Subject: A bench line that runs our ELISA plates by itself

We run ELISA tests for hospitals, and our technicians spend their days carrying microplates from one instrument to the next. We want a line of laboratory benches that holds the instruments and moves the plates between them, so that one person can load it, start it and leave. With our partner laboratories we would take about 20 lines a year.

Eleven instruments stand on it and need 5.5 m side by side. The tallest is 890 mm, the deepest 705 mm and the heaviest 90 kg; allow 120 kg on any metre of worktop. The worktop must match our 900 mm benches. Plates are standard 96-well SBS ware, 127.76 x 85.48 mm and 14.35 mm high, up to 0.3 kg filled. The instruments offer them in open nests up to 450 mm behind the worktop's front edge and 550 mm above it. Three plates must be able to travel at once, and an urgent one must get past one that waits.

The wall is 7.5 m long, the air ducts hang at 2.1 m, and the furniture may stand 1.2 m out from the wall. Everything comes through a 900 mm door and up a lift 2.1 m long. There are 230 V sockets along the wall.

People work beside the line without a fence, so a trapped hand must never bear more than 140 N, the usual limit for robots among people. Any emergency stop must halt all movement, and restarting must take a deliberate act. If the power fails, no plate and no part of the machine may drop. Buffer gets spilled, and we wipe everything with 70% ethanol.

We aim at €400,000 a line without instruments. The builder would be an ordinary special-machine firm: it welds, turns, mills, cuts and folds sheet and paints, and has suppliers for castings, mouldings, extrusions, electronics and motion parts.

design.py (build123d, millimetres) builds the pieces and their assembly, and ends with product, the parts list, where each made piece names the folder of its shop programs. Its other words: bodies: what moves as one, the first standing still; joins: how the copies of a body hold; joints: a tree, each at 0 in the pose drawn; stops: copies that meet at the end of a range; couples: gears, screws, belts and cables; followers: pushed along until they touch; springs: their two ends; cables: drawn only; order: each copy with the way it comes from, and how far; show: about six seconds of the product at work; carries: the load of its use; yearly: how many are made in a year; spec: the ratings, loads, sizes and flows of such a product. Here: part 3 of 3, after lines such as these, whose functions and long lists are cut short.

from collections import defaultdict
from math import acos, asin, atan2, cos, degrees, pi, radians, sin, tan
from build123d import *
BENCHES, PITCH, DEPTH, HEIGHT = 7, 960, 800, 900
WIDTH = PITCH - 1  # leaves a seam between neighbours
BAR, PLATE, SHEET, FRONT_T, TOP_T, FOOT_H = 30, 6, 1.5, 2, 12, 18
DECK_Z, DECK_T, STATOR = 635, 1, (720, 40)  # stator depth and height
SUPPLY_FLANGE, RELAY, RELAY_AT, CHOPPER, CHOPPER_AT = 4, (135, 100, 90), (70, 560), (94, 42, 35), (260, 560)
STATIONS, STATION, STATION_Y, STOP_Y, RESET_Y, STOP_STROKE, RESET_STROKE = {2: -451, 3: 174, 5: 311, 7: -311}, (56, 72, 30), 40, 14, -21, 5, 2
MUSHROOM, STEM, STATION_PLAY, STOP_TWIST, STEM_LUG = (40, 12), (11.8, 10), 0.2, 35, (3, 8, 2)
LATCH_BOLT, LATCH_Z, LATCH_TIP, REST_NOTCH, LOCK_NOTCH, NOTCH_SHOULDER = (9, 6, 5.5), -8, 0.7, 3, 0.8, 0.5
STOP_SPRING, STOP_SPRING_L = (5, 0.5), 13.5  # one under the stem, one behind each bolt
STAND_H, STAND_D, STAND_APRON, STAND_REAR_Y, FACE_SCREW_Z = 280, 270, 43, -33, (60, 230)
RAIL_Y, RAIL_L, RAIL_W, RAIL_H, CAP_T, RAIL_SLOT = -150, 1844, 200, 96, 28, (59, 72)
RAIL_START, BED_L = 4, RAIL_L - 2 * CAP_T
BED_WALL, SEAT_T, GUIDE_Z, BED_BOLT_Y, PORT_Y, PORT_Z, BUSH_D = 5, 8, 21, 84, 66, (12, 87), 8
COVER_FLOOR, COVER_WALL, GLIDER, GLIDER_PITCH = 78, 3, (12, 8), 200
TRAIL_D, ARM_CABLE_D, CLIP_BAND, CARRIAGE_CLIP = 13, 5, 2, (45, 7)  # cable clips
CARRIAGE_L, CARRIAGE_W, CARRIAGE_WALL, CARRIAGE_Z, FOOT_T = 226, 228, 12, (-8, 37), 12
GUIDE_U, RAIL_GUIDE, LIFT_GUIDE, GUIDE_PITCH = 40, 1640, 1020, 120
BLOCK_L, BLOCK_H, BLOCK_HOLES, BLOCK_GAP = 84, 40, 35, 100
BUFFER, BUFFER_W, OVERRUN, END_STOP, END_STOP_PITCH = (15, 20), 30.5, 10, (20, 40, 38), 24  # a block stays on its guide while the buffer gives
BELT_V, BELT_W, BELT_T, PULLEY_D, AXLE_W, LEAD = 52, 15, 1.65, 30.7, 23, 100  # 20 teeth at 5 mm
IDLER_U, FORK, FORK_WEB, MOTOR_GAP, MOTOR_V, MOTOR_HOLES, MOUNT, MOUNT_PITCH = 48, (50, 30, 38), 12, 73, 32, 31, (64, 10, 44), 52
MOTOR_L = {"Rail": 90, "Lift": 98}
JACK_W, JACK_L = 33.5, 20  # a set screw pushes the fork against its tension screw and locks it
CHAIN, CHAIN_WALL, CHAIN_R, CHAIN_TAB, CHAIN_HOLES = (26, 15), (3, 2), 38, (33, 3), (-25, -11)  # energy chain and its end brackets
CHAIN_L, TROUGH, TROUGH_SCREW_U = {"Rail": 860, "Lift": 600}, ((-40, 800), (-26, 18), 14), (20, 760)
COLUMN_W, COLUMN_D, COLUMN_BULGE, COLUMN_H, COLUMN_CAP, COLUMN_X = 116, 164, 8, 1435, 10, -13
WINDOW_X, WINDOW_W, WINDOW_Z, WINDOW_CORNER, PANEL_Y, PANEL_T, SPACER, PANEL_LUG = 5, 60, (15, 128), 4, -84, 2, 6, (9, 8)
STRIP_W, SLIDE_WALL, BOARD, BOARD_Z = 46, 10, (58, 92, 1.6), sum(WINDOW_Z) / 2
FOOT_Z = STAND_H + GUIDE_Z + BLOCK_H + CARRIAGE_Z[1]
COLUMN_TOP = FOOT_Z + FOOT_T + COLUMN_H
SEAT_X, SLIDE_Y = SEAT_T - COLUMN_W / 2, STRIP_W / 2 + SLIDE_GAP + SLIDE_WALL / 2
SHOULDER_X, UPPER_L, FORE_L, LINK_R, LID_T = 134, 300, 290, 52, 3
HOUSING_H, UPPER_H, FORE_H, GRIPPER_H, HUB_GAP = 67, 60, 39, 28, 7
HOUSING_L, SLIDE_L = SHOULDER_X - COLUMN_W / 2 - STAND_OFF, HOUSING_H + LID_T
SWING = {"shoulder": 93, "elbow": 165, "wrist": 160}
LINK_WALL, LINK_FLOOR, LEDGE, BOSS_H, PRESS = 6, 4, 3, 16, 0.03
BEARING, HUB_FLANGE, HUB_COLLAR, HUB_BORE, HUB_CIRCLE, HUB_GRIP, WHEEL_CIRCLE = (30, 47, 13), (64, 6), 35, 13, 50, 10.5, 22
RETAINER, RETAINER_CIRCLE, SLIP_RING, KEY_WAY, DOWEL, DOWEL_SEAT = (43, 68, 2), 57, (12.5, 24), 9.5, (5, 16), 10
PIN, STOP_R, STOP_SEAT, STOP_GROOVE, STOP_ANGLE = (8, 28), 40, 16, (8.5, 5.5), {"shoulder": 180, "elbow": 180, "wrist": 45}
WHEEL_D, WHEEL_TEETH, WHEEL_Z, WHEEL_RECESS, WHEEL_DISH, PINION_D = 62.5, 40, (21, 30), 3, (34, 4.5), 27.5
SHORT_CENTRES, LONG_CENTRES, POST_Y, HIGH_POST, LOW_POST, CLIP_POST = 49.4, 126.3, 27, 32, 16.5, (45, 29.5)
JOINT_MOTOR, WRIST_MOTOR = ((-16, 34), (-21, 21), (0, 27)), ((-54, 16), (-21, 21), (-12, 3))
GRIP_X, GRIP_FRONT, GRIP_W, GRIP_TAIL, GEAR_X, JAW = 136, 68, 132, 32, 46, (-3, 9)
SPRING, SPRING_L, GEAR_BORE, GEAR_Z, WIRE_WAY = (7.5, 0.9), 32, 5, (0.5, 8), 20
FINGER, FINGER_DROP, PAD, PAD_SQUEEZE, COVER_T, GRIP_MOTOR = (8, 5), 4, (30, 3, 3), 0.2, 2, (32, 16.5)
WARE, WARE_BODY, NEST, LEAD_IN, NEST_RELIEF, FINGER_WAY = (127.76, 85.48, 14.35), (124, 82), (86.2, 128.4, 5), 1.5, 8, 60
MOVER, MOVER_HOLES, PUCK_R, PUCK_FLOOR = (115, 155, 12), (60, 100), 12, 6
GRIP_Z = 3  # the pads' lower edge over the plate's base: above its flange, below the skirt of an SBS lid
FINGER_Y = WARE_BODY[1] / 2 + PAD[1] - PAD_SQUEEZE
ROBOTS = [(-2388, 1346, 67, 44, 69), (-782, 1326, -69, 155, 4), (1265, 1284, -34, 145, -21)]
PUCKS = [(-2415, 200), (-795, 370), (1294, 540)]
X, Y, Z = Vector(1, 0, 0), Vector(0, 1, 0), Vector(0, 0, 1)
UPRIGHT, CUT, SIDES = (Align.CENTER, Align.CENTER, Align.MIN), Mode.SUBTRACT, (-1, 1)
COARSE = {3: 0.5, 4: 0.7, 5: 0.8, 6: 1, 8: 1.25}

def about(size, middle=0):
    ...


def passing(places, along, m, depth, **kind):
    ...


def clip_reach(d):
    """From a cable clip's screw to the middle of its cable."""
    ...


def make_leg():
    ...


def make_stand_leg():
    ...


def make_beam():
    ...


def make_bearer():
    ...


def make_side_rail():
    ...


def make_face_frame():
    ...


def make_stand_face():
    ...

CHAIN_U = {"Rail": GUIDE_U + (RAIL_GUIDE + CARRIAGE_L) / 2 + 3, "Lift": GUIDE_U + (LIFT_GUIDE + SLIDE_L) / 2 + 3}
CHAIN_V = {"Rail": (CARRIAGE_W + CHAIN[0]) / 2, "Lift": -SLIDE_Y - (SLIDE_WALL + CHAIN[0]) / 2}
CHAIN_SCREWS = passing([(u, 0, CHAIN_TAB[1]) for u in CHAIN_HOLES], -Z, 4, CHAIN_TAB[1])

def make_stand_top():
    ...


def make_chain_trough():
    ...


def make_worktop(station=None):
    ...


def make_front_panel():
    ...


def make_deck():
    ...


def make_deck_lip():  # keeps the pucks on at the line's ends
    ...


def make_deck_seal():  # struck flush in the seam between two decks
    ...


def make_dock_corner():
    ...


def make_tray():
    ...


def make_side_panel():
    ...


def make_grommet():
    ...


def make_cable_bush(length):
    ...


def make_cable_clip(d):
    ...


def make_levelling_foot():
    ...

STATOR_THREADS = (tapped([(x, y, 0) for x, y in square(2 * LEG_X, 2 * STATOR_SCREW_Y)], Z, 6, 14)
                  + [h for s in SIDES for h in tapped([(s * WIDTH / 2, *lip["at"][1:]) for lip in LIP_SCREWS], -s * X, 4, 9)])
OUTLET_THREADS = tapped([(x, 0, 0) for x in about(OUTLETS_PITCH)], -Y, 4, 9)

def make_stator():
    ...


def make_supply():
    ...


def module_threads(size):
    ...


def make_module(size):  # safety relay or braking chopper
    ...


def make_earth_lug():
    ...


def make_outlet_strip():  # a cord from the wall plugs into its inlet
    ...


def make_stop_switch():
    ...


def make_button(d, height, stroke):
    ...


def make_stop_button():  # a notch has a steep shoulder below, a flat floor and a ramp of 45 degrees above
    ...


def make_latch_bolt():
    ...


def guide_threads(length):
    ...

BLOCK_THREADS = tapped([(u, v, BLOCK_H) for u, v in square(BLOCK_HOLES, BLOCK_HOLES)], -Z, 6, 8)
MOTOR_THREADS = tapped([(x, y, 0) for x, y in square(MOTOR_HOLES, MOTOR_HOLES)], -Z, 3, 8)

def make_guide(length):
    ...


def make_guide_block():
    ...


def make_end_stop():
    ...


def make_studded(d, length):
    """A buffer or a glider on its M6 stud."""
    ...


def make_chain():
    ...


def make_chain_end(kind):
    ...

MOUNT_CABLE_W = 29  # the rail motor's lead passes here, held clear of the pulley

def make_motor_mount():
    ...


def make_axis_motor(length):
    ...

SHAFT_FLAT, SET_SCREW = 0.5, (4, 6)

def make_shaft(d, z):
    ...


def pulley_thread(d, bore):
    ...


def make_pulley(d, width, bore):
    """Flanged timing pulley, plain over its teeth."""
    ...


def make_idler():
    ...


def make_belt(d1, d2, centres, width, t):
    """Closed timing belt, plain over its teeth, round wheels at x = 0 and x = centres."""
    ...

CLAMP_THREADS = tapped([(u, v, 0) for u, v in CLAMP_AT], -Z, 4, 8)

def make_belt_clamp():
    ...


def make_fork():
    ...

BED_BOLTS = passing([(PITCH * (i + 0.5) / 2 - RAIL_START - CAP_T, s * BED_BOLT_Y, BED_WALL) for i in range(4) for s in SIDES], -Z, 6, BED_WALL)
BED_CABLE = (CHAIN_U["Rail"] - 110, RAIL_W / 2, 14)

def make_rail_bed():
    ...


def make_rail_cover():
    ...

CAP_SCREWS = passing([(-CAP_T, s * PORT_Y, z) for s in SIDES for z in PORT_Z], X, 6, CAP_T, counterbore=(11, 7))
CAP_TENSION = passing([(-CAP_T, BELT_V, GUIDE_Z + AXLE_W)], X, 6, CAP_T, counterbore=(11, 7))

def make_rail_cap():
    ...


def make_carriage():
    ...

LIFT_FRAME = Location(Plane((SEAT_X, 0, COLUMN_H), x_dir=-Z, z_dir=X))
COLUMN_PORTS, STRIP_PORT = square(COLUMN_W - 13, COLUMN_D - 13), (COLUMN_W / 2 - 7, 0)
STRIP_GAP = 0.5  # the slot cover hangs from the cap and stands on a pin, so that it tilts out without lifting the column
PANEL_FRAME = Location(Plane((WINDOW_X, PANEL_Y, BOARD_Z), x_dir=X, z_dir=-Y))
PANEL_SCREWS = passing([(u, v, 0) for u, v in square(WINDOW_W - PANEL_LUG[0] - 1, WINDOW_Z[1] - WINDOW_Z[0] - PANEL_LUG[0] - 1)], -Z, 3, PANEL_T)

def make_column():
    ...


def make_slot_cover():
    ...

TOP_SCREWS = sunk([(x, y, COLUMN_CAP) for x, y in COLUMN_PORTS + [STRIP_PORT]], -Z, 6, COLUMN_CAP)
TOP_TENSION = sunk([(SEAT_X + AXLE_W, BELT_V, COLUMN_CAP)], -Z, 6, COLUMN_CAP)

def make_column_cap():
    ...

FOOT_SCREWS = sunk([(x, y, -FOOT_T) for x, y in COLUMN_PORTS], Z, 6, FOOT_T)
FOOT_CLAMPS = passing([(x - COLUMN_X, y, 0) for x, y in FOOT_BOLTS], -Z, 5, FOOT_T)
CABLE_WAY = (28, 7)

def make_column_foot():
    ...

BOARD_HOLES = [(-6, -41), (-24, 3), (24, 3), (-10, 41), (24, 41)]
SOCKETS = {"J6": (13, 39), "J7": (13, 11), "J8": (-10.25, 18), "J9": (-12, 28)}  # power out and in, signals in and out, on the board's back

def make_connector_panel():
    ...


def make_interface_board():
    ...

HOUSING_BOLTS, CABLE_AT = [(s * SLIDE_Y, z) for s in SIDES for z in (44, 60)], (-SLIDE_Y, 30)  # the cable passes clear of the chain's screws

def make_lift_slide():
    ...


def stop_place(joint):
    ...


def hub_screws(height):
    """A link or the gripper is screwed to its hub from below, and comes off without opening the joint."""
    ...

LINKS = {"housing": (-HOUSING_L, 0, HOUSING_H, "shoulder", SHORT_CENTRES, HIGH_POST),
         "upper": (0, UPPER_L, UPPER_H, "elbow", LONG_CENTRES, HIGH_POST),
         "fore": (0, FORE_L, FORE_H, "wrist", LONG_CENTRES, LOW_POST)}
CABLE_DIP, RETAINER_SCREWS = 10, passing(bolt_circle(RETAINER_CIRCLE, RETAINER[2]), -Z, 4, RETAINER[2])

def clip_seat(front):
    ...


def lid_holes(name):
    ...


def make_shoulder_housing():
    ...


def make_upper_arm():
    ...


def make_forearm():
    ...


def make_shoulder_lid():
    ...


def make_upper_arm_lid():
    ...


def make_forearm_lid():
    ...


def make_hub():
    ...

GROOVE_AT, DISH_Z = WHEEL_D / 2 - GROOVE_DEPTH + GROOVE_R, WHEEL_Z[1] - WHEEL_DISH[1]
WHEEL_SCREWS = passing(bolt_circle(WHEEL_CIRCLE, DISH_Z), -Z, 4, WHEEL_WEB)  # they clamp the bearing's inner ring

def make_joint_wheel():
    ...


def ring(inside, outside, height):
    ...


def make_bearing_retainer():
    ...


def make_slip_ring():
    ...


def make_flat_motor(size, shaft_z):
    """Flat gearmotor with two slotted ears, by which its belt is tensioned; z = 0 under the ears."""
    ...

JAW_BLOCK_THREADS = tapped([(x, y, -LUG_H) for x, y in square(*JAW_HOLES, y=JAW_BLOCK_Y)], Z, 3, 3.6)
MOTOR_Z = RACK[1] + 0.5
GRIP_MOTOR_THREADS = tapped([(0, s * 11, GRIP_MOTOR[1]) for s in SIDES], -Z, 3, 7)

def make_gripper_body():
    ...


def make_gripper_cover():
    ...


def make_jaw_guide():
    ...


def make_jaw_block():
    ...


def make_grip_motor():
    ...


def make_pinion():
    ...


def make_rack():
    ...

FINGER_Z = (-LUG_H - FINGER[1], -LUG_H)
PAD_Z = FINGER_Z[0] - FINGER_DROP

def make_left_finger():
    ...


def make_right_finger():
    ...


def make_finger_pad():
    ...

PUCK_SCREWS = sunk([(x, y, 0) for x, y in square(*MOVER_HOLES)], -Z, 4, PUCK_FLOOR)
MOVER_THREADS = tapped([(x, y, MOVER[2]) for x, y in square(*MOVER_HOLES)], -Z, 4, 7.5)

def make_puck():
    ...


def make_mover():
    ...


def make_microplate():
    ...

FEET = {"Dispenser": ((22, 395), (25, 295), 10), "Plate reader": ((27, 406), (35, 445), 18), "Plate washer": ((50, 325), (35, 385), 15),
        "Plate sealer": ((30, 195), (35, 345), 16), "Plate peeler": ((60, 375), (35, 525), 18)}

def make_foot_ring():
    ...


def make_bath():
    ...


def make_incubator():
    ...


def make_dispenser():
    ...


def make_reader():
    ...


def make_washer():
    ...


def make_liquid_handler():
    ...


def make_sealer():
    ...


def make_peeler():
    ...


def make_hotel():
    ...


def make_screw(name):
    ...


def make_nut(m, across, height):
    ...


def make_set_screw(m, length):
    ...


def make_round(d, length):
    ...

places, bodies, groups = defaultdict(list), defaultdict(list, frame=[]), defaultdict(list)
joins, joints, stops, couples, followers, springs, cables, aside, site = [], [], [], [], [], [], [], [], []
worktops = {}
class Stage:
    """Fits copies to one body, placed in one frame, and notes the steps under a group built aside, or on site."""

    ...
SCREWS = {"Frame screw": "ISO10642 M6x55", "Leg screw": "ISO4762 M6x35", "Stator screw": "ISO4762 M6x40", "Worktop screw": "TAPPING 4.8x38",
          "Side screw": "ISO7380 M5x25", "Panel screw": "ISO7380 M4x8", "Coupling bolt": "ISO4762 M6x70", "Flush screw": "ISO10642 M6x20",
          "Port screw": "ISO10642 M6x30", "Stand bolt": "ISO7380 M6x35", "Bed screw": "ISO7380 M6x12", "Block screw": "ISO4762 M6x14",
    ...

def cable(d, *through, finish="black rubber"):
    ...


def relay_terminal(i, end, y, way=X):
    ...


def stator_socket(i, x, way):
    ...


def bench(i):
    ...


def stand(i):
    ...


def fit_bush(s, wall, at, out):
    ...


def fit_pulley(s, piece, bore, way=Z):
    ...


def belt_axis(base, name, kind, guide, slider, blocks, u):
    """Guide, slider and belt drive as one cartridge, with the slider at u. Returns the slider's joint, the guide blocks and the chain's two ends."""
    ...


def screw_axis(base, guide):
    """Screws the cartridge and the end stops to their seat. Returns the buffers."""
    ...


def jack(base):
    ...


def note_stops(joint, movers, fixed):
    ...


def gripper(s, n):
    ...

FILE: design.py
def arm_link(s, key, piece, child, child_piece, child_h, angle):
    """Hangs the finished child under a link, and adds the joint's drive. Returns the joint and the link."""
    back, front, height, kind, centres, post = LINKS[key]
    pin = child.put("Stop pin", Pos(*stop_place(kind), child_h - STOP_SEAT))
    tub = s.put(piece)
    if back:
        fit_bush(s, tub, (back + LINK_WALL, *CABLE_AT), X)
    j, name = s.at(Pos(front, 0, 0)), child.body
    turning = j.at(Rot(0, 0, angle), name)
    outer = j.put("Bearing outer ring", Pos(0, 0, LEDGE))
    inner = turning.put("Bearing inner ring", Pos(0, 0, LEDGE), unit=True)
    j.at(Pos(0, 0, BOSS_H)).put("Bearing retainer")
    j.at(Pos(0, 0, BOSS_H)).screw("Retainer screw", RETAINER_SCREWS)
    hub = turning.put("Hub", Pos(0, 0, -HUB_GAP), way=-Z)
    wheel = turning.put("Joint wheel")
    turning.screw("Wheel screw", WHEEL_SCREWS)
    slip_ring = turning.put("Slip ring", Pos(0, 0, DISH_Z))
    if not back:
        s.clip("Arm clip", clip_seat(front), Z, Y)
    drive, motor_kind, belt_z = j.at(Pos(-centres, 0, post)), "Wrist motor" if post == LOW_POST else "Joint motor", sum(WHEEL_Z) / 2
    unit = Stage(drive.frame, s.body, name + " drive")
    motor = unit.put(motor_kind)
    shaft = unit.at(body=name + " motor").put(motor_kind + " shaft", unit=True)
    pulley = fit_pulley(unit.at(Pos(0, 0, belt_z - post), name + " motor"), "Motor pulley", 8, Z if post == LOW_POST else -Z)
    # The belt is laid round the pulley first, and comes down over the flangeless wheel with the motor
    belt = unit.put("Shoulder belt" if back else "Arm belt", Pos(centres, 0, belt_z - post) * Rot(0, 0, 180), in_place="wound")
    drive.take(unit.group, 100 * Z)
    drive.screw("Ear screw", passing([(0, k * POST_Y, 3) for k in SIDES], -Z, 4, 3))
    j.take(child.group, -100 * Z)
    turning.at(Pos(0, 0, -HUB_GAP - child_h)).screw("Hub screw", hub_screws(child_h), -child_h * Z)
    joins.extend([[outer, tub, "press"], [inner, hub, "press"], [slip_ring, wheel, "glue"], [pin, child_piece, "press"]])
    # The servo holds the joint only while it has current; without it the arm can be pushed aside, and its weight turns nothing
    hinge = j.joint(name, "hinge", range=[-SWING[kind] - angle, SWING[kind] - angle])
    note_stops(hinge, [pin] * 2, [tub] * 2)
    drive.joint(name + " motor", "hinge")
    couples.append({"follows": name + " motor", "drive": name, "between": [pulley, wheel], "belt": belt})
    return hinge, tub


def close(s, key, piece):
    top = s.at(Pos(0, 0, LINKS[key][2]))
    top.put(piece)
    top.screw("Small screw", lid_holes(key))


def wire(n, rail_chain, lift_chain, bed, column, board, housing, upper, fore, hand):
    """Power, signals and the rail motor's lead run in the rail's chain and enter by the foot's groove; one cable then runs from motor to motor."""
    # Cables in the chains are rated for bends of 5 d. The logic supply bypasses the contactors, so encoders and brake release work through a stop
    def socket(name, way):
        return board.lead((*SOCKETS[name], -7), way)

    def loop(kind, v):
        (anchor, end), low = rail_chain if kind == "Rail" else lift_chain, CHAIN[1] / 2
        bend, high = (CHAIN_L[kind] - pi * CHAIN_R + (anchor.frame.inverse() * end.frame).position.X) / 2, low + 2 * CHAIN_R
        return [anchor.lead((-CHAIN_TAB[0], v, low + 1), X), anchor.lead((0, v, low), X), anchor.lead((bend, v, low), X), anchor.lead((bend + CHAIN_R, v, low + CHAIN_R), Z),
                anchor.lead((bend, v, high), -X), end.lead((0, v, high), -X)]

    def trailing(k):
        x, y, z = 9 * k - COLUMN_X, CARRIAGE_W / 2 + CLIP_BAND + TRAIL_D / 2, -CABLE_WAY[1] / 2
        clip = (CARRIAGE_CLIP[0] - COLUMN_X, y + 3 * k, CARRIAGE_CLIP[1] + clip_reach(TRAIL_D) - CARRIAGE_Z[1] - FOOT_T + (-1 if k else 4))
        return [*loop("Rail", 6.5 * k), column.lead(clip, -X), column.lead((x, y + 4, z - 12), Z), column.lead((x, CARRIAGE_W / 2, z), -Y), column.lead((x, 0, z), -Y)]

    def from_bench(dx):
        return [rail_chain[0].lead((dx - 70, v, 25), -Y) for v in (200, 40)]

    for kind in CHAIN_L:
        for v in about(CHAIN[0] - CHAIN[1]):
            cable(CHAIN[1], *loop(kind, v)[1:], finish="black plastic")
    cable(6, relay_terminal(2 * n - 1, 1, -30), *from_bench(0), *trailing(1), socket("J7", Z))
    cable(4, stator_socket(2 * n - 1, 40, -Z), relay_terminal(2 * n - 1, -1, 30))
    cable(5, relay_terminal(2 * n - 1, -1, -25, -X), *from_bench(-12), *trailing(0), socket("J8", Z))
    (u, v, w), motor_u, motor_z = BED_CABLE, GUIDE_U + RAIL_GUIDE + MOTOR_GAP, COLUMN_H - GUIDE_U - LIFT_GUIDE - MOTOR_GAP
    tail, level = MOTOR_V - MOTOR_L["Rail"], GUIDE_Z + MOUNT_CABLE_W
    cable(6, bed.lead((motor_u - 14, tail, level), -Y), *[bed.lead((motor_u + MOUNT_PITCH / 2, y, level), Y) for y in (tail, MOTOR_V, PORT_Y)],
          *[bed.lead((x, PORT_Y + 9, BED_WALL + 4), -X) for x in (motor_u - 40, u + 30)], bed.lead((u, v, w), Y), *trailing(-1), socket("J6", Z))
    for name, d, y in ("J6", 6, -50), ("J9", 5, -40):
        cable(d, socket(name, -Z), column.lead((SEAT_X + AXLE_W, y, motor_z - 21), Z))
    corner, root = CHAIN_V["Lift"] - CHAIN[0] / 2 - 4, SEAT_X + BLOCK_H - SHOULDER_X
    cable(ARM_CABLE_D, *[column.lead((SEAT_X + 8, corner, z), Z) for z in (motor_z + 21, COLUMN_H - CHAIN_U["Lift"] + 50)], *loop("Lift", 0),
          housing.lead((root - 10, CABLE_AT[0] - 10, CABLE_AT[1]), Y), housing.lead((root, *CABLE_AT), X),
          housing.lead((LINK_WALL - HOUSING_L, *CABLE_AT), X), housing.lead((-SHORT_CENTRES - 9, JOINT_MOTOR[1][0] + 1, HIGH_POST + 5), Y))
    over = CLIP_POST[1] + CLIP_BAND + ARM_CABLE_D / 2
    for link_stage, key, child, height, end in ((housing, "housing", upper, UPPER_H, (UPPER_L - LONG_CENTRES + JOINT_MOTOR[0][0], 0, HIGH_POST + 12)),
                                                (upper, "upper", fore, FORE_H, (FORE_L - LONG_CENTRES + WRIST_MOTOR[0][0], 0, LOW_POST - 5)),
                                                (fore, "fore", hand, WIRE_WAY + 3, (GEAR_X - GRIP_MOTOR[0] / 2, 0, WIRE_WAY - 4))):
        back, front, _, _, centres, post = LINKS[key]
        x, _, z = JOINT_MOTOR if post == HIGH_POST else WRIST_MOTOR
        cable(4, link_stage.lead((front - centres + x[1], 0, post + sum(z) / 2), X), *[link_stage.lead((front - dx, 0, over), X) for dx in (CLIP_POST[0] + 8, 10) if not back],
              link_stage.lead((front, 0, DISH_Z + 2), -Z))
        cable(4, child.lead((0, 0, link_stage.frame.position.Z - child.frame.position.Z + DISH_Z - SLIP_RING[1]), -Z), child.lead((0, 0, height), -Z),
              child.lead((16, 0, height - 6), X), child.lead(end, X))


def robot(n, x, top, shoulder, elbow, wrist):
    # Rail
    start = (2 * n - 2 - BENCHES // 2) * PITCH + RAIL_START + CAP_T
    frame = Pos(start, RAIL_Y, STAND_H)
    seat = frame * Pos(0, 0, GUIDE_Z)
    rail, riders, rail_chain = belt_axis(Stage(seat), f"rail {n}", "Rail", RAIL_GUIDE, "Carriage", about(BLOCK_GAP), x - COLUMN_X - start)
    bed = Stage(frame, group=f"rail {n}")
    fit_bush(bed, bed.put("Rail bed"), BED_CABLE, Y)
    bed.take(f"rail {n} drive", 100 * Z)
    note_stops(rail, riders, screw_axis(bed.at(Pos(0, 0, GUIDE_Z)), RAIL_GUIDE))
    s = Stage(frame)
    s.take(bed.group, 100 * Z)
    s.screw("Bed screw", BED_BOLTS)
    Stage(rail_chain[0].frame).screw("Chain screw", CHAIN_SCREWS)
    s.put("Rail cover")
    for end in s, s.at(Pos(BED_L, 0, 0) * Rot(0, 0, 180)):
        end.put("Rail cap")
        end.screw("Leg screw", CAP_SCREWS)
    s.screw("Tension screw", CAP_TENSION)
    jack(Stage(seat))
    # Column
    frame = Pos(x, RAIL_Y, FOOT_Z + FOOT_T)
    lift, riders, lift_chain = belt_axis(Stage(frame * LIFT_FRAME, f"rail {n}"), f"lift {n}", "Lift", LIFT_GUIDE, "Lift slide", [0], COLUMN_TOP - top + SLIDE_L / 2)
    foot = Stage(frame, f"rail {n}", f"column foot {n}")
    plate = foot.put("Column foot")
    joins.append([foot.put("Dowel", Pos(*STRIP_PORT, -DOWEL_SEAT)), plate, "press"])
    column = Stage(frame, f"rail {n}", f"column {n}")
    column.put("Column")
    column.take(f"lift {n} drive", COLUMN_H * Z)
    note_stops(lift, riders, screw_axis(column.at(LIFT_FRAME), LIFT_GUIDE))
    Stage(lift_chain[0].frame, column.body, column.group).screw("Chain screw", CHAIN_SCREWS)
    column.take(foot.group, -200 * Z)
    column.screw("Port screw", FOOT_SCREWS)
    cap = column.at(Pos(0, 0, COLUMN_H))
    cap.put("Column cap")
    cap.screw("Port screw", TOP_SCREWS[:-1] + TOP_TENSION)  # the fork is held through the open slot
    jack(column.at(LIFT_FRAME))
    column.put("Slot cover", turn={"at": column.point(STRIP_PORT[0] - 6, 0, STRIP_GAP), "axis": column.way(Y), "angle": 0.7}, path=[column.way(8 * Z), column.way(100 * X)])
    cap.screw("Port screw", TOP_SCREWS[-1:])
    standing = Stage(frame, f"rail {n}")
    standing.take(column.group, 100 * Z)
    standing.screw("Foot screw", FOOT_CLAMPS)
    # The cables are drawn out through the window and plugged in; then the panel goes in with its board
    face = Stage(frame * PANEL_FRAME, f"rail {n}", f"panel {n}")
    panel, board = face.put("Connector panel"), face.at(Pos(0, 0, -SPACER - BOARD[2]))
    joins.extend([spacer, panel, "press"] for spacer in face.put("Spacer", *[Pos(u, v, 0) * Rot(180, 0, 0) for u, v in BOARD_HOLES]))
    board.put("Interface board", way=-Z)
    board.screw("Board screw", passing([(u, v, 0) for u, v in BOARD_HOLES], Z, 3, BOARD[2]))
    standing.take(face.group, -100 * Y)
    standing.at(PANEL_FRAME).screw("Small screw", PANEL_SCREWS)
    # Arm, built from the gripper up
    housing = Pos(x + SHOULDER_X, RAIL_Y, top - SLIDE_L)
    upper = housing * Pos(0, 0, -HUB_GAP - UPPER_H) * Rot(0, 0, shoulder)
    fore = upper * Pos(UPPER_L, 0, -HUB_GAP - FORE_H) * Rot(0, 0, elbow)
    hand = Stage(fore * Pos(FORE_L, 0, -HUB_GAP - GRIPPER_H) * Rot(0, 0, wrist), f"wrist {n}", f"gripper {n}")
    body = gripper(hand, n)
    fore = Stage(fore, f"elbow {n}", f"forearm {n}")
    wrist_joint, tub = arm_link(fore, "fore", "Forearm", hand, body, GRIPPER_H, wrist)
    close(fore, "fore", "Forearm lid")
    upper = Stage(upper, f"shoulder {n}", f"upper arm {n}")
    elbow_joint, tub = arm_link(upper, "upper", "Upper arm", fore, tub, FORE_H, elbow)
    close(upper, "upper", "Upper arm lid")
    shoulder_joint, _ = arm_link(Stage(housing, f"lift {n}", f"arm {n}"), "housing", "Shoulder housing", upper, tub, UPPER_H, shoulder)
    s = Stage(housing, f"lift {n}")
    s.take(f"arm {n}", 8 * X, 700 * Z)
    s.screw("Housing screw", passing([(LINK_WALL - HOUSING_L, y, z) for y, z in HOUSING_BOLTS], -X, 5, LINK_WALL))
    close(s, "housing", "Shoulder lid")
    wire(n, rail_chain, lift_chain, bed, column, board, s, upper, fore, hand)
    # Each axis has its whole range once the others have taken the arm clear of benches and instruments
    clear = {f"lift {n}": lift["range"][0], f"rail {n}": {1: 700, 2: 0, 3: 600}[n]}
    out = {f"shoulder {n}": -69 - shoulder, f"elbow {n}": -elbow}
    rail["after"] = lift["after"] = out
    shoulder_joint["after"] = {**clear, f"elbow {n}": 90 - elbow, f"wrist {n}": 60 - wrist}
    elbow_joint["after"] = {**clear, f"shoulder {n}": -15 - shoulder, f"wrist {n}": SWING["wrist"] - wrist}
    wrist_joint["after"] = out
    return hand


def puck(n, x, y):
    s = Stage(Pos(x, y, DECK_Z), f"puck {n}", f"puck {n}")
    mover, top = s.put("Mover"), s.at(Pos(0, 0, MOVER[2] + PUCK_FLOOR))
    top.put("Puck")
    top.screw("Puck screw", PUCK_SCREWS)
    Stage(s.frame).take(s.group, 40 * Z, -200 * X, 700 * Y)
    lane = Stage(s.frame).joint(s.body, "slide", X, range=list(about((BENCHES - 1) * PITCH + WIDTH - MOVER[0], -x)), loose=True)
    note_stops(lane, [mover] * 2, ["Deck lip-1", "Deck lip-2"])
    return top.at(Rot(0, 0, 90))


# Instruments: x and y of the front left corner, and the worktops under their feet
INSTRUMENTS = [("Circulating bath", -3327, 220, [1]), ("Incubator", -3049, 100, [1]), ("Dispenser", -2058, 100, [2]), ("Plate reader", -1560, 80, [2, 3]),
               ("Plate washer", -1059, 80, [3]), ("Plate washer", -630, 80, [3, 4]), ("Liquid handler", -172, 90, [4]), ("Liquid handler", 634, 90, [5]),
               ("Plate sealer", 1441, 280, [6]), ("Plate peeler", 1794, 110, [6]), ("Plate hotel", 2638, 30, [7])]


def install():
    for i in range(BENCHES):
        bench(i)
    for i in range(BENCHES - 1):
        stand(i)
    nests = [puck(n, *at) for n, at in enumerate(PUCKS, 1)]
    for piece, x, y, tops in INSTRUMENTS:
        s = Stage(Pos(x, y, HEIGHT))
        for u, k in zip(FEET[piece][0], (tops[0], tops[-1])) if piece in FEET else ():
            joins.append([s.put("Foot ring", Pos(u, FEET[piece][1][1], 0)), worktops[k], "glue"])
        name = s.put(piece)
        joins.extend([name, worktops[k], "rests"] for k in tops)
    before_robots = len(site)
    hand = [robot(n, *r) for n, r in enumerate(ROBOTS, 1)][0]
    grip = hand.at(Pos(GRIP_X, 0, PAD_Z - GRIP_Z))
    Stage(grip.frame, "plate 1").put("Microplate")
    site.insert(before_robots, site.pop())
    grip.joint("plate 1", "slide", range=[0, 20], loose=True, after={"left jaw 1": JAW[1]})
    for n, seat in enumerate(nests[1:], 2):
        Stage(seat.frame, f"plate {n}").put("Microplate", path=[[0, 0, 20], [-200, 0, 0], [0, 700, 0]])
        seat.joint(f"plate {n}", "slide", range=[0, 20], loose=True)


def copies(piece, shape):
    return [place * shape for place in places[piece]]


def screws(piece):
    return copies(piece, make_screw(SCREWS[piece]))


install()

if __name__ == "__main__":
    assembly = Compound(children=[
        *copies("Leg", make_leg()),  # Leg
        *copies("Beam", make_beam()),  # Beam
        *copies("Bearer", make_bearer()),  # Bearer
        *copies("Side rail", make_side_rail()),  # Side rail
        *copies("Face frame", make_face_frame()),  # Face frame
        *copies("Worktop", make_worktop()),  # Worktop
        *copies("Worktop of bench 2", make_worktop(STATIONS[2])),  # Worktop of bench 2
        *copies("Worktop of bench 3", make_worktop(STATIONS[3])),  # Worktop of bench 3
        *copies("Worktop of bench 5", make_worktop(STATIONS[5])),  # Worktop of bench 5
        *copies("Worktop of bench 7", make_worktop(STATIONS[7])),  # Worktop of bench 7
        *copies("Foot ring", make_foot_ring()),  # Foot ring
        *copies("Front panel", make_front_panel()),  # Front panel
        *copies("Side panel", make_side_panel()),  # Side panel
        *copies("Tray", make_tray()),  # Tray
        *copies("Deck", make_deck()),  # Deck
        *copies("Deck lip", make_deck_lip()),  # Deck lip
        *copies("Deck seal", make_deck_seal()),  # Deck seal
        *copies("Dock corner", make_dock_corner()),  # Dock corner
        *copies("Levelling foot", make_levelling_foot()),  # Levelling foot
        *copies("Stator", make_stator()),  # Stator
        *copies("Power supply", make_supply()),  # Power supply
        *copies("Safety relay", make_module(RELAY)),  # Safety relay
        *copies("Braking chopper", make_module(CHOPPER)),  # Braking chopper
        *copies("Stud", make_round(4, 12)),  # Stud
        *copies("Stud nut", make_nut(4, 7, 5)),  # Stud nut
        *copies("Earth lug", make_earth_lug()),  # Earth lug
        *copies("Outlet strip", make_outlet_strip()),  # Outlet strip
        *copies("Stop switch", make_stop_switch()),  # Stop switch
        *copies("Stop button", make_stop_button()),  # Stop button
        *copies("Stop spring", ring(STOP_SPRING[0] - 2 * STOP_SPRING[1], STOP_SPRING[0], STOP_SPRING_L)),  # Stop spring
        *copies("Latch bolt", make_latch_bolt()),  # Latch bolt
        *copies("Reset button", make_button(16, 3, RESET_STROKE)),  # Reset button
        *copies("Stand top", make_stand_top()),  # Stand top
        *copies("Stand face", make_stand_face()),  # Stand face
        *copies("Stand leg", make_stand_leg()),  # Stand leg
        *copies("Chain trough", make_chain_trough()),  # Chain trough

        *copies("Rail chain", make_chain()),  # Rail chain
        *copies("Rail chain end", make_chain_end("Rail")),  # Rail chain end
        *copies("Lift chain", make_chain()),  # Lift chain
        *copies("Lift chain end", make_chain_end("Lift")),  # Lift chain end
        *copies("Rail bed", make_rail_bed()),  # Rail bed
        *copies("Rail cover", make_rail_cover()),  # Rail cover
        *copies("Rail cap", make_rail_cap()),  # Rail cap
        *copies("Carriage", make_carriage()),  # Carriage
        *copies("Glider", make_studded(*GLIDER)),  # Glider
        *copies("Rail guide", make_guide(RAIL_GUIDE)),  # Rail guide
        *copies("Rail block", make_guide_block()),  # Rail block
        *copies("Lift guide", make_guide(LIFT_GUIDE)),  # Lift guide
        *copies("Lift block", make_guide_block()),  # Lift block
        *copies("Rail belt", make_belt(PULLEY_D, PULLEY_D, GUIDE_U + RAIL_GUIDE + MOTOR_GAP - IDLER_U, BELT_W, BELT_T)),  # Rail belt
        *copies("Lift belt", make_belt(PULLEY_D, PULLEY_D, GUIDE_U + LIFT_GUIDE + MOTOR_GAP - IDLER_U, BELT_W, BELT_T)),  # Lift belt
        *copies("Motor mount", make_motor_mount()),  # Motor mount
        *copies("Rail motor", make_axis_motor(MOTOR_L["Rail"])),  # Rail motor
        *copies("Rail motor shaft", make_shaft(8, (-10, 29))),  # Rail motor shaft
        *copies("Lift motor", make_axis_motor(MOTOR_L["Lift"])),  # Lift motor
        *copies("Lift motor shaft", make_shaft(8, (-10, 29))),  # Lift motor shaft
        *copies("Drive pulley", make_pulley(PULLEY_D, BELT_W, 8)),  # Drive pulley
        *copies("Tension fork", make_fork()),  # Tension fork
        *copies("Idler", make_idler()),  # Idler
        *copies("Idler pin", make_round(*PIN)),  # Idler pin
        *copies("Belt clamp", make_belt_clamp()),  # Belt clamp
        *copies("End stop", make_end_stop()),  # End stop
        *copies("Buffer", make_studded(*BUFFER)),  # Buffer
        *copies("Column", make_column()),  # Column
        *copies("Column foot", make_column_foot()),  # Column foot
        *copies("Column cap", make_column_cap()),  # Column cap
        *copies("Slot cover", make_slot_cover()),  # Slot cover
        *copies("Connector panel", make_connector_panel()),  # Connector panel
        *copies("Interface board", make_interface_board()),  # Interface board
        *copies("Spacer", ring(3, 4.2, SPACER)),  # Spacer
        *copies("Lift slide", make_lift_slide()),  # Lift slide
        *copies("Shoulder housing", make_shoulder_housing()),  # Shoulder housing
        *copies("Shoulder lid", make_shoulder_lid()),  # Shoulder lid
        *copies("Upper arm", make_upper_arm()),  # Upper arm
        *copies("Upper arm lid", make_upper_arm_lid()),  # Upper arm lid
        *copies("Forearm", make_forearm()),  # Forearm
        *copies("Forearm lid", make_forearm_lid()),  # Forearm lid
        *copies("Hub", make_hub()),  # Hub
        *copies("Joint wheel", make_joint_wheel()),  # Joint wheel
        *copies("Bearing outer ring", ring(BEARING[1] - 5, *BEARING[1:])),  # Bearing outer ring
        *copies("Bearing inner ring", ring(BEARING[0], BEARING[0] + 5.5, BEARING[2])),  # Bearing inner ring
        *copies("Bearing retainer", make_bearing_retainer()),  # Bearing retainer
        *copies("Slip ring", make_slip_ring()),  # Slip ring
        *copies("Dowel", make_round(*DOWEL)),  # Dowel
        *copies("Stop pin", make_round(*PIN)),  # Stop pin
        *copies("Joint motor", make_flat_motor(JOINT_MOTOR, (0, 10))),  # Joint motor
        *copies("Joint motor shaft", make_shaft(8, (-12, 10))),  # Joint motor shaft
        *copies("Wrist motor", make_flat_motor(WRIST_MOTOR, (-7, 3))),  # Wrist motor
        *copies("Wrist motor shaft", make_shaft(8, (-7, 14.5))),  # Wrist motor shaft
        *copies("Motor pulley", make_pulley(PINION_D, WHEEL_Z[1] - WHEEL_Z[0], 8)),  # Motor pulley
        *copies("Shoulder belt", make_belt(WHEEL_D, PINION_D, SHORT_CENTRES, WHEEL_Z[1] - WHEEL_Z[0], BELT_T)),  # Shoulder belt
        *copies("Arm belt", make_belt(WHEEL_D, PINION_D, LONG_CENTRES, WHEEL_Z[1] - WHEEL_Z[0], BELT_T)),  # Arm belt
        *copies("Gripper body", make_gripper_body()),  # Gripper body
        *copies("Gripper cover", make_gripper_cover()),  # Gripper cover
        *copies("Grip motor", make_grip_motor()),  # Grip motor
        *copies("Grip motor shaft", make_shaft(GEAR_BORE - 0.03, (GEAR_Z[0], MOTOR_Z + 8))),  # Grip motor shaft
        *copies("Pinion", make_pinion()),  # Pinion
        *copies("Rack", make_rack()),  # Rack
        *copies("Jaw guide", make_jaw_guide()),  # Jaw guide
        *copies("Jaw block", make_jaw_block()),  # Jaw block
        *copies("Grip spring", ring(SPRING[0] - 2 * SPRING[1], SPRING[0], SPRING_L)),  # Grip spring
        *copies("Left finger", make_left_finger()),  # Left finger
        *copies("Right finger", make_right_finger()),  # Right finger
        *copies("Finger pad", make_finger_pad()),  # Finger pad
        *copies("Puck", make_puck()),  # Puck
        *copies("Mover", make_mover()),  # Mover
        *copies("Microplate", make_microplate()),  # Microplate
        *copies("Circulating bath", make_bath()),  # Circulating bath
        *copies("Incubator", make_incubator()),  # Incubator
        *copies("Dispenser", make_dispenser()),  # Dispenser
        *copies("Plate reader", make_reader()),  # Plate reader
        *copies("Plate washer", make_washer()),  # Plate washer
        *copies("Liquid handler", make_liquid_handler()),  # Liquid handler
        *copies("Plate sealer", make_sealer()),  # Plate sealer
        *copies("Plate peeler", make_peeler()),  # Plate peeler
        *copies("Plate hotel", make_hotel()),  # Plate hotel
        *copies("Nut", make_nut(6, 10, 5.2)),  # Nut
        *copies("Set screw", make_set_screw(*SET_SCREW)),  # Set screw
        *copies("Jack screw", make_set_screw(4, JACK_L)),  # Jack screw
        *copies("Pin screw", make_set_screw(3, 8)),  # Pin screw
        *copies("Trailing clip", make_cable_clip(TRAIL_D)),  # Trailing clip
        *copies("Arm clip", make_cable_clip(ARM_CABLE_D)),  # Arm clip
        *copies("Grommet", make_grommet()),  # Grommet
        *copies("Cable bush", make_cable_bush(LINK_WALL)),  # Cable bush
        *screws("Frame screw"),  # Frame screw
        *screws("Leg screw"),  # Leg screw
        *screws("Stator screw"),  # Stator screw
        *screws("Worktop screw"),  # Worktop screw
        *screws("Side screw"),  # Side screw
        *screws("Panel screw"),  # Panel screw
        *screws("Coupling bolt"),  # Coupling bolt
        *screws("Flush screw"),  # Flush screw
        *screws("Port screw"),  # Port screw
        *screws("Stand bolt"),  # Stand bolt
        *screws("Bed screw"),  # Bed screw
        *screws("Block screw"),  # Block screw
        *screws("Clamp screw"),  # Clamp screw
        *screws("Mount screw"),  # Mount screw
        *screws("Motor screw"),  # Motor screw
        *screws("Tension screw"),  # Tension screw
        *screws("Foot screw"),  # Foot screw
        *screws("Small screw"),  # Small screw
        *screws("Housing screw"),  # Housing screw
        *screws("Hub screw"),  # Hub screw
        *screws("Ear screw"),  # Ear screw
        *screws("Grip motor screw"),  # Grip motor screw
        *screws("Guide screw"),  # Guide screw
        *screws("Wheel screw"),  # Wheel screw
        *screws("Finger screw"),  # Finger screw
        *screws("Jaw screw"),  # Jaw screw
        *screws("Jaw guide screw"),  # Jaw guide screw
        *screws("Chain screw"),  # Chain screw
        *screws("Retainer screw"),  # Retainer screw
        *screws("Board screw"),  # Board screw
        *screws("Puck screw"),  # Puck screw
    ])

# ---------------------------------------------------------------- product

WHITE, GREY, DARK, BLUE = "#f1f1f1 paint", "#bfc1c1 paint", "#2e2e2e paint", "#82c3ff plastic"
PROFILE, MILLED, FOLDED = "aluminium 6063-T6", "aluminium 6061-T6", "aluminium 5052-H32"


def made(material, finish, *names, **more):
    return {n: {"folder": n.lower().replace(" ", "_"), "material": material, "finish": finish, **more} for n in names}


def bought(what, material, finish, *names, **more):
    return {n: {"bought": what, "material": material, "finish": finish, **more} for n in names}


def thread(male, d, pitch, z):
    return [{"male": male, "d": d, "pitch": pitch, "from": [0, 0, z[0]], "to": [0, 0, z[1]]}]


def threads(table):
    return [{"male": False, "d": h["tap"], "pitch": COARSE[h["tap"]], "from": h["at"], "to": tuple(Vector(h["at"]) + Vector(h["along"]) * h["tap_depth"])} for h in table]


def unit(what, fixed, moving, grams, table=(), moving_table=(), finish="black paint"):
    return {**bought(what, "steel", finish, fixed, grams=grams, threads=threads(table)), **bought(what, "steel", "steel", moving, threads=threads(moving_table))}


def instrument(name, kg):
    return bought(name.lower() + ", complete instrument", "ABS", BLUE, name, grams=1000 * kg, prop=True)


def pose(n, x, y, top):
    """Joint values that bring a robot's wrist to x and y, with its fingers toward the benches."""
    column, drawn_top, *drawn = ROBOTS[n - 1]
    v = y - RAIL_Y
    elbow = acos((AHEAD ** 2 + v ** 2 - UPPER_L ** 2 - FORE_L ** 2) / (2 * UPPER_L * FORE_L))
    shoulder = atan2(v, AHEAD) - atan2(FORE_L * sin(elbow), UPPER_L + FORE_L * cos(elbow))
    angles = {f"{j} {n}": round(degrees(a) - b, 3) for j, a, b in zip(SWING, (shoulder, elbow, pi / 2 - shoulder - elbow), drawn)}
    return {f"rail {n}": x - AHEAD - SHOULDER_X - column, f"lift {n}": drawn_top - top, **angles}


def act(name, joint, move, grip, at, hold, by, curve):
    return {"act": name, "joint": joint, "from": move[0], "to": move[1], "grip": grip, "at": spot(grip, *at), "hold": hold, "by": by, "curve": curve, "source": "worked"}


def spot(copy, *p):
    piece, _, n = copy.rpartition("-")
    return Stage(places[piece][int(n) - 1]).point(*p)


# The wrist works this far beside the shoulder, and travels at this y; at PLACING the plate lies in a puck
AHEAD, FOLDED_Y, HANDOVER_X = 200, -220, -1900
PLACING = DECK_Z + MOVER[2] + PUCK_FLOOR + GRIP_Z - PAD_Z + GRIPPER_H + FORE_H + UPPER_H + 3 * HUB_GAP + SLIDE_L
STOP_STATION = ("emergency stop station: mushroom with two break contacts, twist to release, and reset button; "
                f"return and latch springs of wire {STOP_SPRING[1]}, outside {STOP_SPRING[0]}, free length 18, 10 coils, 0.6 N/mm")
STOP_LATCH = ["Stop spring-7", "Stop spring-8", "Stop spring-9", ["Latch bolt-5", "Stop button-3"], ["Latch bolt-6", "Stop button-3"]]
ENERGY_CHAIN = "energy chain 20 x 11 inside, R38, {} long, with end brackets and cable ties"
SERVO = "with drive (safely limited torque and position, standstill contact, enable and stop inputs, separate logic supply) and multi-turn absolute encoder"

product = {
    "name": "Modular microplate workcell",
    "yearly": 20,
    "pieces": {
        **made(PROFILE, "aluminium", "Leg", "Beam", "Bearer", "Side rail", "Stand leg"),
        **made(FOLDED, GREY, "Face frame", "Stand face", "Stand top"),
        **made("phenolic laminate", "#a9b0ae plastic", "Worktop", *[f"Worktop of bench {k}" for k in STATIONS]),
        **made(FOLDED, WHITE, "Front panel", "Deck lip", "Connector panel", "Shoulder lid", "Upper arm lid", "Forearm lid"),
        **made("steel DC01", DARK, "Side panel"),
        **made("steel DC01", GREY, "Tray", inside=DARK),
        **made("stainless steel 304", "#dcdcdc paint", "Deck"),
        **made("stainless steel 304", "stainless steel", "Dock corner", "Foot ring", "Chain trough", "Bearing retainer", "Gripper cover"),
        **made(PROFILE, WHITE, "Rail bed", "Rail cover", inside="black paint"),
        **made(PROFILE, WHITE, "Carriage", "Column", "Slot cover"),
        **made(MILLED, WHITE, "Rail cap", "Column foot", "Column cap", "Shoulder housing", "Upper arm", "Forearm"),
        **made(MILLED, "aluminium", "Motor mount", "End stop", "Tension fork", "Lift slide", "Joint wheel", "Gripper body"),
        **made("aluminium 7075-T6", "aluminium", "Left finger", "Right finger"),
        **made("stainless steel 303", "stainless steel", "Hub", "Pinion"),
        **made("brass C360", "brass", "Rack"),
        **made("stainless steel 304", "stainless steel", "Grip spring"),
        **made("rubber EPDM", "black rubber", "Finger pad"),
        **made("PVC", "black plastic", "Puck"),
        **made("FR4", "green", "Interface board"),
        **bought("levelling foot M8 with lock nut", "steel", "stainless steel", "Levelling foot", threads=thread(True, 8, 1.25, (FOOT_H, FOOT_H + 25))),
        **bought("planar motor stator 960 x 720, 24 V 150 W", "aluminium", "aluminium", "Stator", grams=45000, threads=threads(STATOR_THREADS)),
        **bought("planar motor mover 115 x 155 x 12 with Halbach arrays, from the stators' maker, payload 0.8 kg", "aluminium", "black paint", "Mover", grams=650, threads=threads(MOVER_THREADS)),
        **bought("safety relay with two force-guided contactors 24 V dc 25 A: two channels with cross-short test, contactor feedback, monitored reset, cascade link, "
                 "instant stop signal, contactors open after 0.5 s, fused 3 A unswitched outlet", "PA6 V0", "black plastic", "Safety relay", grams=900, threads=threads(module_threads(RELAY))),
        **bought("braking chopper with resistor, clamps at 27 V, 10 A peak", "aluminium", "black paint", "Braking chopper", grams=150, threads=threads(module_threads(CHOPPER))),
        **bought(ENERGY_CHAIN.format(CHAIN_L["Rail"]), "PA6", "black plastic", "Rail chain", "Rail chain end"),
        **bought(ENERGY_CHAIN.format(CHAIN_L["Lift"]), "PA6", "black plastic", "Lift chain", "Lift chain end"),
        **bought("slip ring capsule 12.5 x 24, 18 ways of 2 A, with leads and plug", "PA6", "black plastic", "Slip ring", grams=15),
        **bought("power supply 230 V to 24 V 480 W, fused, sealed to IP67, with leads", "aluminium", "aluminium", "Power supply", grams=2800),
        **bought("earth ring terminal M4, toothed", "brass", "brass", "Earth lug"),
        **bought("silicone sealant, neutral curing", "silicone", "#dcdcdc plastic", "Deck seal"),
        **bought("P-clip 13, rubber lined", "steel", "black rubber", "Trailing clip"),
        **bought("P-clip 5, rubber lined", "steel", "black rubber", "Arm clip"),
        **bought("dowel pin ISO 8734, 8 x 28, hardened and ground", "bearing steel 100Cr6", "steel", "Idler pin", "Stop pin"),
        **bought("outlet strip 230 V 16 A with inlet, isolator, breaker and unswitched lead for the power supply; outlets behind two force-guided contactors in series, coils 24 V",
                 "aluminium", "black paint", "Outlet strip", grams=1100, threads=threads(OUTLET_THREADS)),
        **bought(STOP_STATION, "PA6", "yellow plastic", "Stop switch"),
        **bought(STOP_STATION, "PA6", "red plastic", "Stop button"),
        **bought(STOP_STATION, "PA6", "blue plastic", "Reset button"),
        **bought(STOP_STATION, "acetal (POM)", "white plastic", "Latch bolt"),
        **bought(STOP_STATION, "stainless spring steel 301", "stainless steel", "Stop spring"),
        **unit(f"ball guide size 25 x {RAIL_GUIDE}, tapped from below", "Rail guide", "Rail block", 5300, guide_threads(RAIL_GUIDE), BLOCK_THREADS, "steel"),
        **unit(f"ball guide size 25 x {LIFT_GUIDE}, tapped from below", "Lift guide", "Lift block", 3300, guide_threads(LIFT_GUIDE), BLOCK_THREADS, "steel"),
        **unit("miniature ball guide size 9 x 130, stainless, two sealed and greased blocks", "Jaw guide", "Jaw block", 50, (), JAW_BLOCK_THREADS, "steel"),
        # The rail pushes with 94 N. The lift's drive is limited to 0.5 N m downward: with the weight of arm and payload 130 N, under the 140 N that a hand may bear
        **unit(f"servo gearmotor 24 V 60 W, 1.5 N m, {SERVO}", "Rail motor", "Rail motor shaft", 620, MOTOR_THREADS),
        **unit(f"servo gearmotor 24 V 60 W, 3 N m, spring-applied brake of 5 N m with release input, {SERVO}", "Lift motor", "Lift motor shaft", 750, MOTOR_THREADS),
        **unit(f"flat servo gearmotor 24 V 30 W, 3 N m, free of backlash, {SERVO}", "Joint motor", "Joint motor shaft", 240),
        **unit(f"flat servo gearmotor 24 V 15 W, 1 N m, free of backlash, {SERVO}", "Wrist motor", "Wrist motor shaft", 160),
        **unit("flat servo gearmotor 24 V 3 W, 0.8 N m, with drive and encoder", "Grip motor", "Grip motor shaft", 70, GRIP_MOTOR_THREADS),
        **bought("timing belt 5M-15, steel cords, 3510 long", "rubber PU", "black rubber", "Rail belt"),
        **bought("timing belt 5M-15, steel cords, 2270 long", "rubber PU", "black rubber", "Lift belt"),
        **bought("timing belt 250-5M-9", "rubber CR", "black rubber", "Shoulder belt"),
        **bought("timing belt 400-5M-9", "rubber CR", "black rubber", "Arm belt"),
        **bought("timing pulley 5M-15, 20 teeth, bore 8 with flat", "aluminium", "aluminium", "Drive pulley", threads=threads(pulley_thread(PULLEY_D, 8))),
        **bought("timing pulley 5M-9, 18 teeth, bore 8 with flat", "aluminium", "aluminium", "Motor pulley", threads=threads(pulley_thread(PINION_D, 8))),
        **bought("grommet for a hole of 22 in sheet of 1.5", "rubber EPDM", "black rubber", "Grommet"),
        **bought("cable bush for a hole of 8, 6 long", "rubber EPDM", "black rubber", "Cable bush"),
        **bought("timing idler 5M-15, 20 teeth, with needle bearing, bore 8", "aluminium", "aluminium", "Idler"),
        **bought("toothed clamp plate 5M-15", "aluminium", "aluminium", "Belt clamp", threads=threads(CLAMP_THREADS)),
        **bought("buffer 15 x 20 with M6 stud", "rubber PU", "black rubber", "Buffer", threads=thread(True, 6, 1, (-SEAT_T, 0))),
        **bought("glider 12 x 8 with M6 stud", "acetal (POM)", "black plastic", "Glider", threads=thread(True, 6, 1, (-SEAT_T, 0))),
        **bought("double-row angular-contact ball bearing 3906, 30 x 47 x 13", "steel", "steel", "Bearing outer ring", "Bearing inner ring"),
        **bought("SBS microplate, 96 wells", "PS", "clear", "Microplate", grams=60, prop=True),
        **instrument("Circulating bath", 25), **instrument("Incubator", 90), **instrument("Dispenser", 7), **instrument("Plate reader", 35),
        **instrument("Plate washer", 14), **instrument("Liquid handler", 75), **instrument("Plate sealer", 20), **instrument("Plate peeler", 35),
        **instrument("Plate hotel", 55),
        **{n: {"bought": what} for n, what in {**SCREWS, "Nut": "ISO4032 M6", "Set screw": "ISO4026 M4x6", "Jack screw": "ISO4026 M4x20", "Pin screw": "ISO4026 M3x8",
                                               "Stud": "STUD M4x12", "Stud nut": "ISO10511 M4", "Spacer": "STANDOFF M3x6", "Dowel": "ISO2338 5x16"}.items()},
    },
    "bodies": bodies, "joins": joins, "joints": joints, "stops": stops, "couples": couples, "followers": followers, "springs": springs, "cables": cables,
    "order": aside + site,
    "show": [{"move": {f"lift {n}": -20 for n in (1, 2, 3)}, "seconds": 0.4},
             {"move": {k: v for n, r in enumerate(ROBOTS, 1) for k, v in pose(n, r[0] + SHOULDER_X + AHEAD, FOLDED_Y, r[1] + 20).items()}, "seconds": 1.8},
             # The lifts move only while the other axes stand
             {"move": {f"lift {n}": ROBOTS[n - 1][1] - top for n, top in ((1, PLACING + 20), (2, 1340), (3, 1370))}, "seconds": 2.7},
             {"move": {**pose(1, HANDOVER_X, FOLDED_Y, PLACING + 20), **pose(2, 268, FOLDED_Y, 1340), **pose(3, 2462, FOLDED_Y, 1370),
                       "puck 1": HANDOVER_X - PUCKS[0][0], "puck 2": 800, "puck 3": 700}, "seconds": 2.7},
             {"move": {**pose(1, HANDOVER_X, PUCKS[0][1] - GRIP_X, PLACING + 20), **pose(2, 268, 150, 1340), **pose(3, 2462, 114, 1370)}, "seconds": 1.3},
             {"move": {"lift 1": ROBOTS[0][1] - PLACING}, "seconds": 0.5},
             {"move": {f"left jaw {n}": JAW[1] for n in (1, 2, 3)}, "seconds": 0.4}],
    "carries": [{"on": [worktops[4]], "newtons": 1400}],
    "spec": {
        "size": [BENCHES * PITCH, None, COLUMN_TOP + COLUMN_CAP], "volts": 230, "watts": 1700,
        "mates": [["Puck-1", "SBS nest"], ["Microplate-1", "SBS plate"], ["Microplate-1", "wells 96"]],
        "wetted": ["Microplate-1"], "meets": ["water", "ethanol"], "range_c": [15, 37],
        # The motor drives the pinion between the jaws; rated is its torque at the pitch radius
        "work": [{"drive": "left jaw 3", "by": "motor", "out": "right jaw 3", "travel": JAW[1] - JAW[0], "newtons": 20, "rated": 110}],
        "loads": [{"on": "Gripper body-3", "newtons": 10, "way": [0, 0, -1]}],
        "acts": [act("plate in nest", "plate 2", (0, 20), "Microplate-2", (0, WARE_BODY[1] / 2, 10), "Puck-2", [], [[0, 0.6], [20, 0.6]]),
                 act("push the puck along the idle deck", "puck 3", (0, 300), "Mover-3", (-MOVER[0] / 2, 0, 10), "Deck-5", [["Mover-3", "Deck-5"], "dry friction under its 9 N of weight"], [[0, 2.5], [5, 2], [300, 2]]),
                 act("plate grip", "left jaw 2", (0, JAW[1]), "Left finger-2", (GRIP_FRONT + 15, FINGER_Y + FINGER[0], sum(FINGER_Z) / 2), "Gripper body-2",
                     ["Grip spring-3", "Grip spring-4"], [[0, 36], [JAW[1], 56]]),
                 act("guide the freed arm", "elbow 2", (0, -60), "Forearm-2", (FORE_L, LINK_R, FORE_H / 2), "Upper arm-2", ["belt and gear drag"], [[0, 5], [-3, 3], [-60, 3]]),
                 act("press the emergency stop", "stop 3.slide", (0, STOP_STROKE), "Stop button-3", (0, 0, STOP_STROKE + MUSHROOM[1]), "Stop switch-3",
                     STOP_LATCH, [[0, 12], [REST_NOTCH, 20], [3.1, 6], [4.3, 6.5], [4.4, -4], [4.8, -3], [STOP_STROKE, 5.5]]),
                 act("press the reset", "reset 3", (0, RESET_STROKE), "Reset button-3", (0, 0, RESET_STROKE + 3), "Stop switch-3", ["a bought switch"], [[0, 2], [RESET_STROKE, 5]])],
    },
}
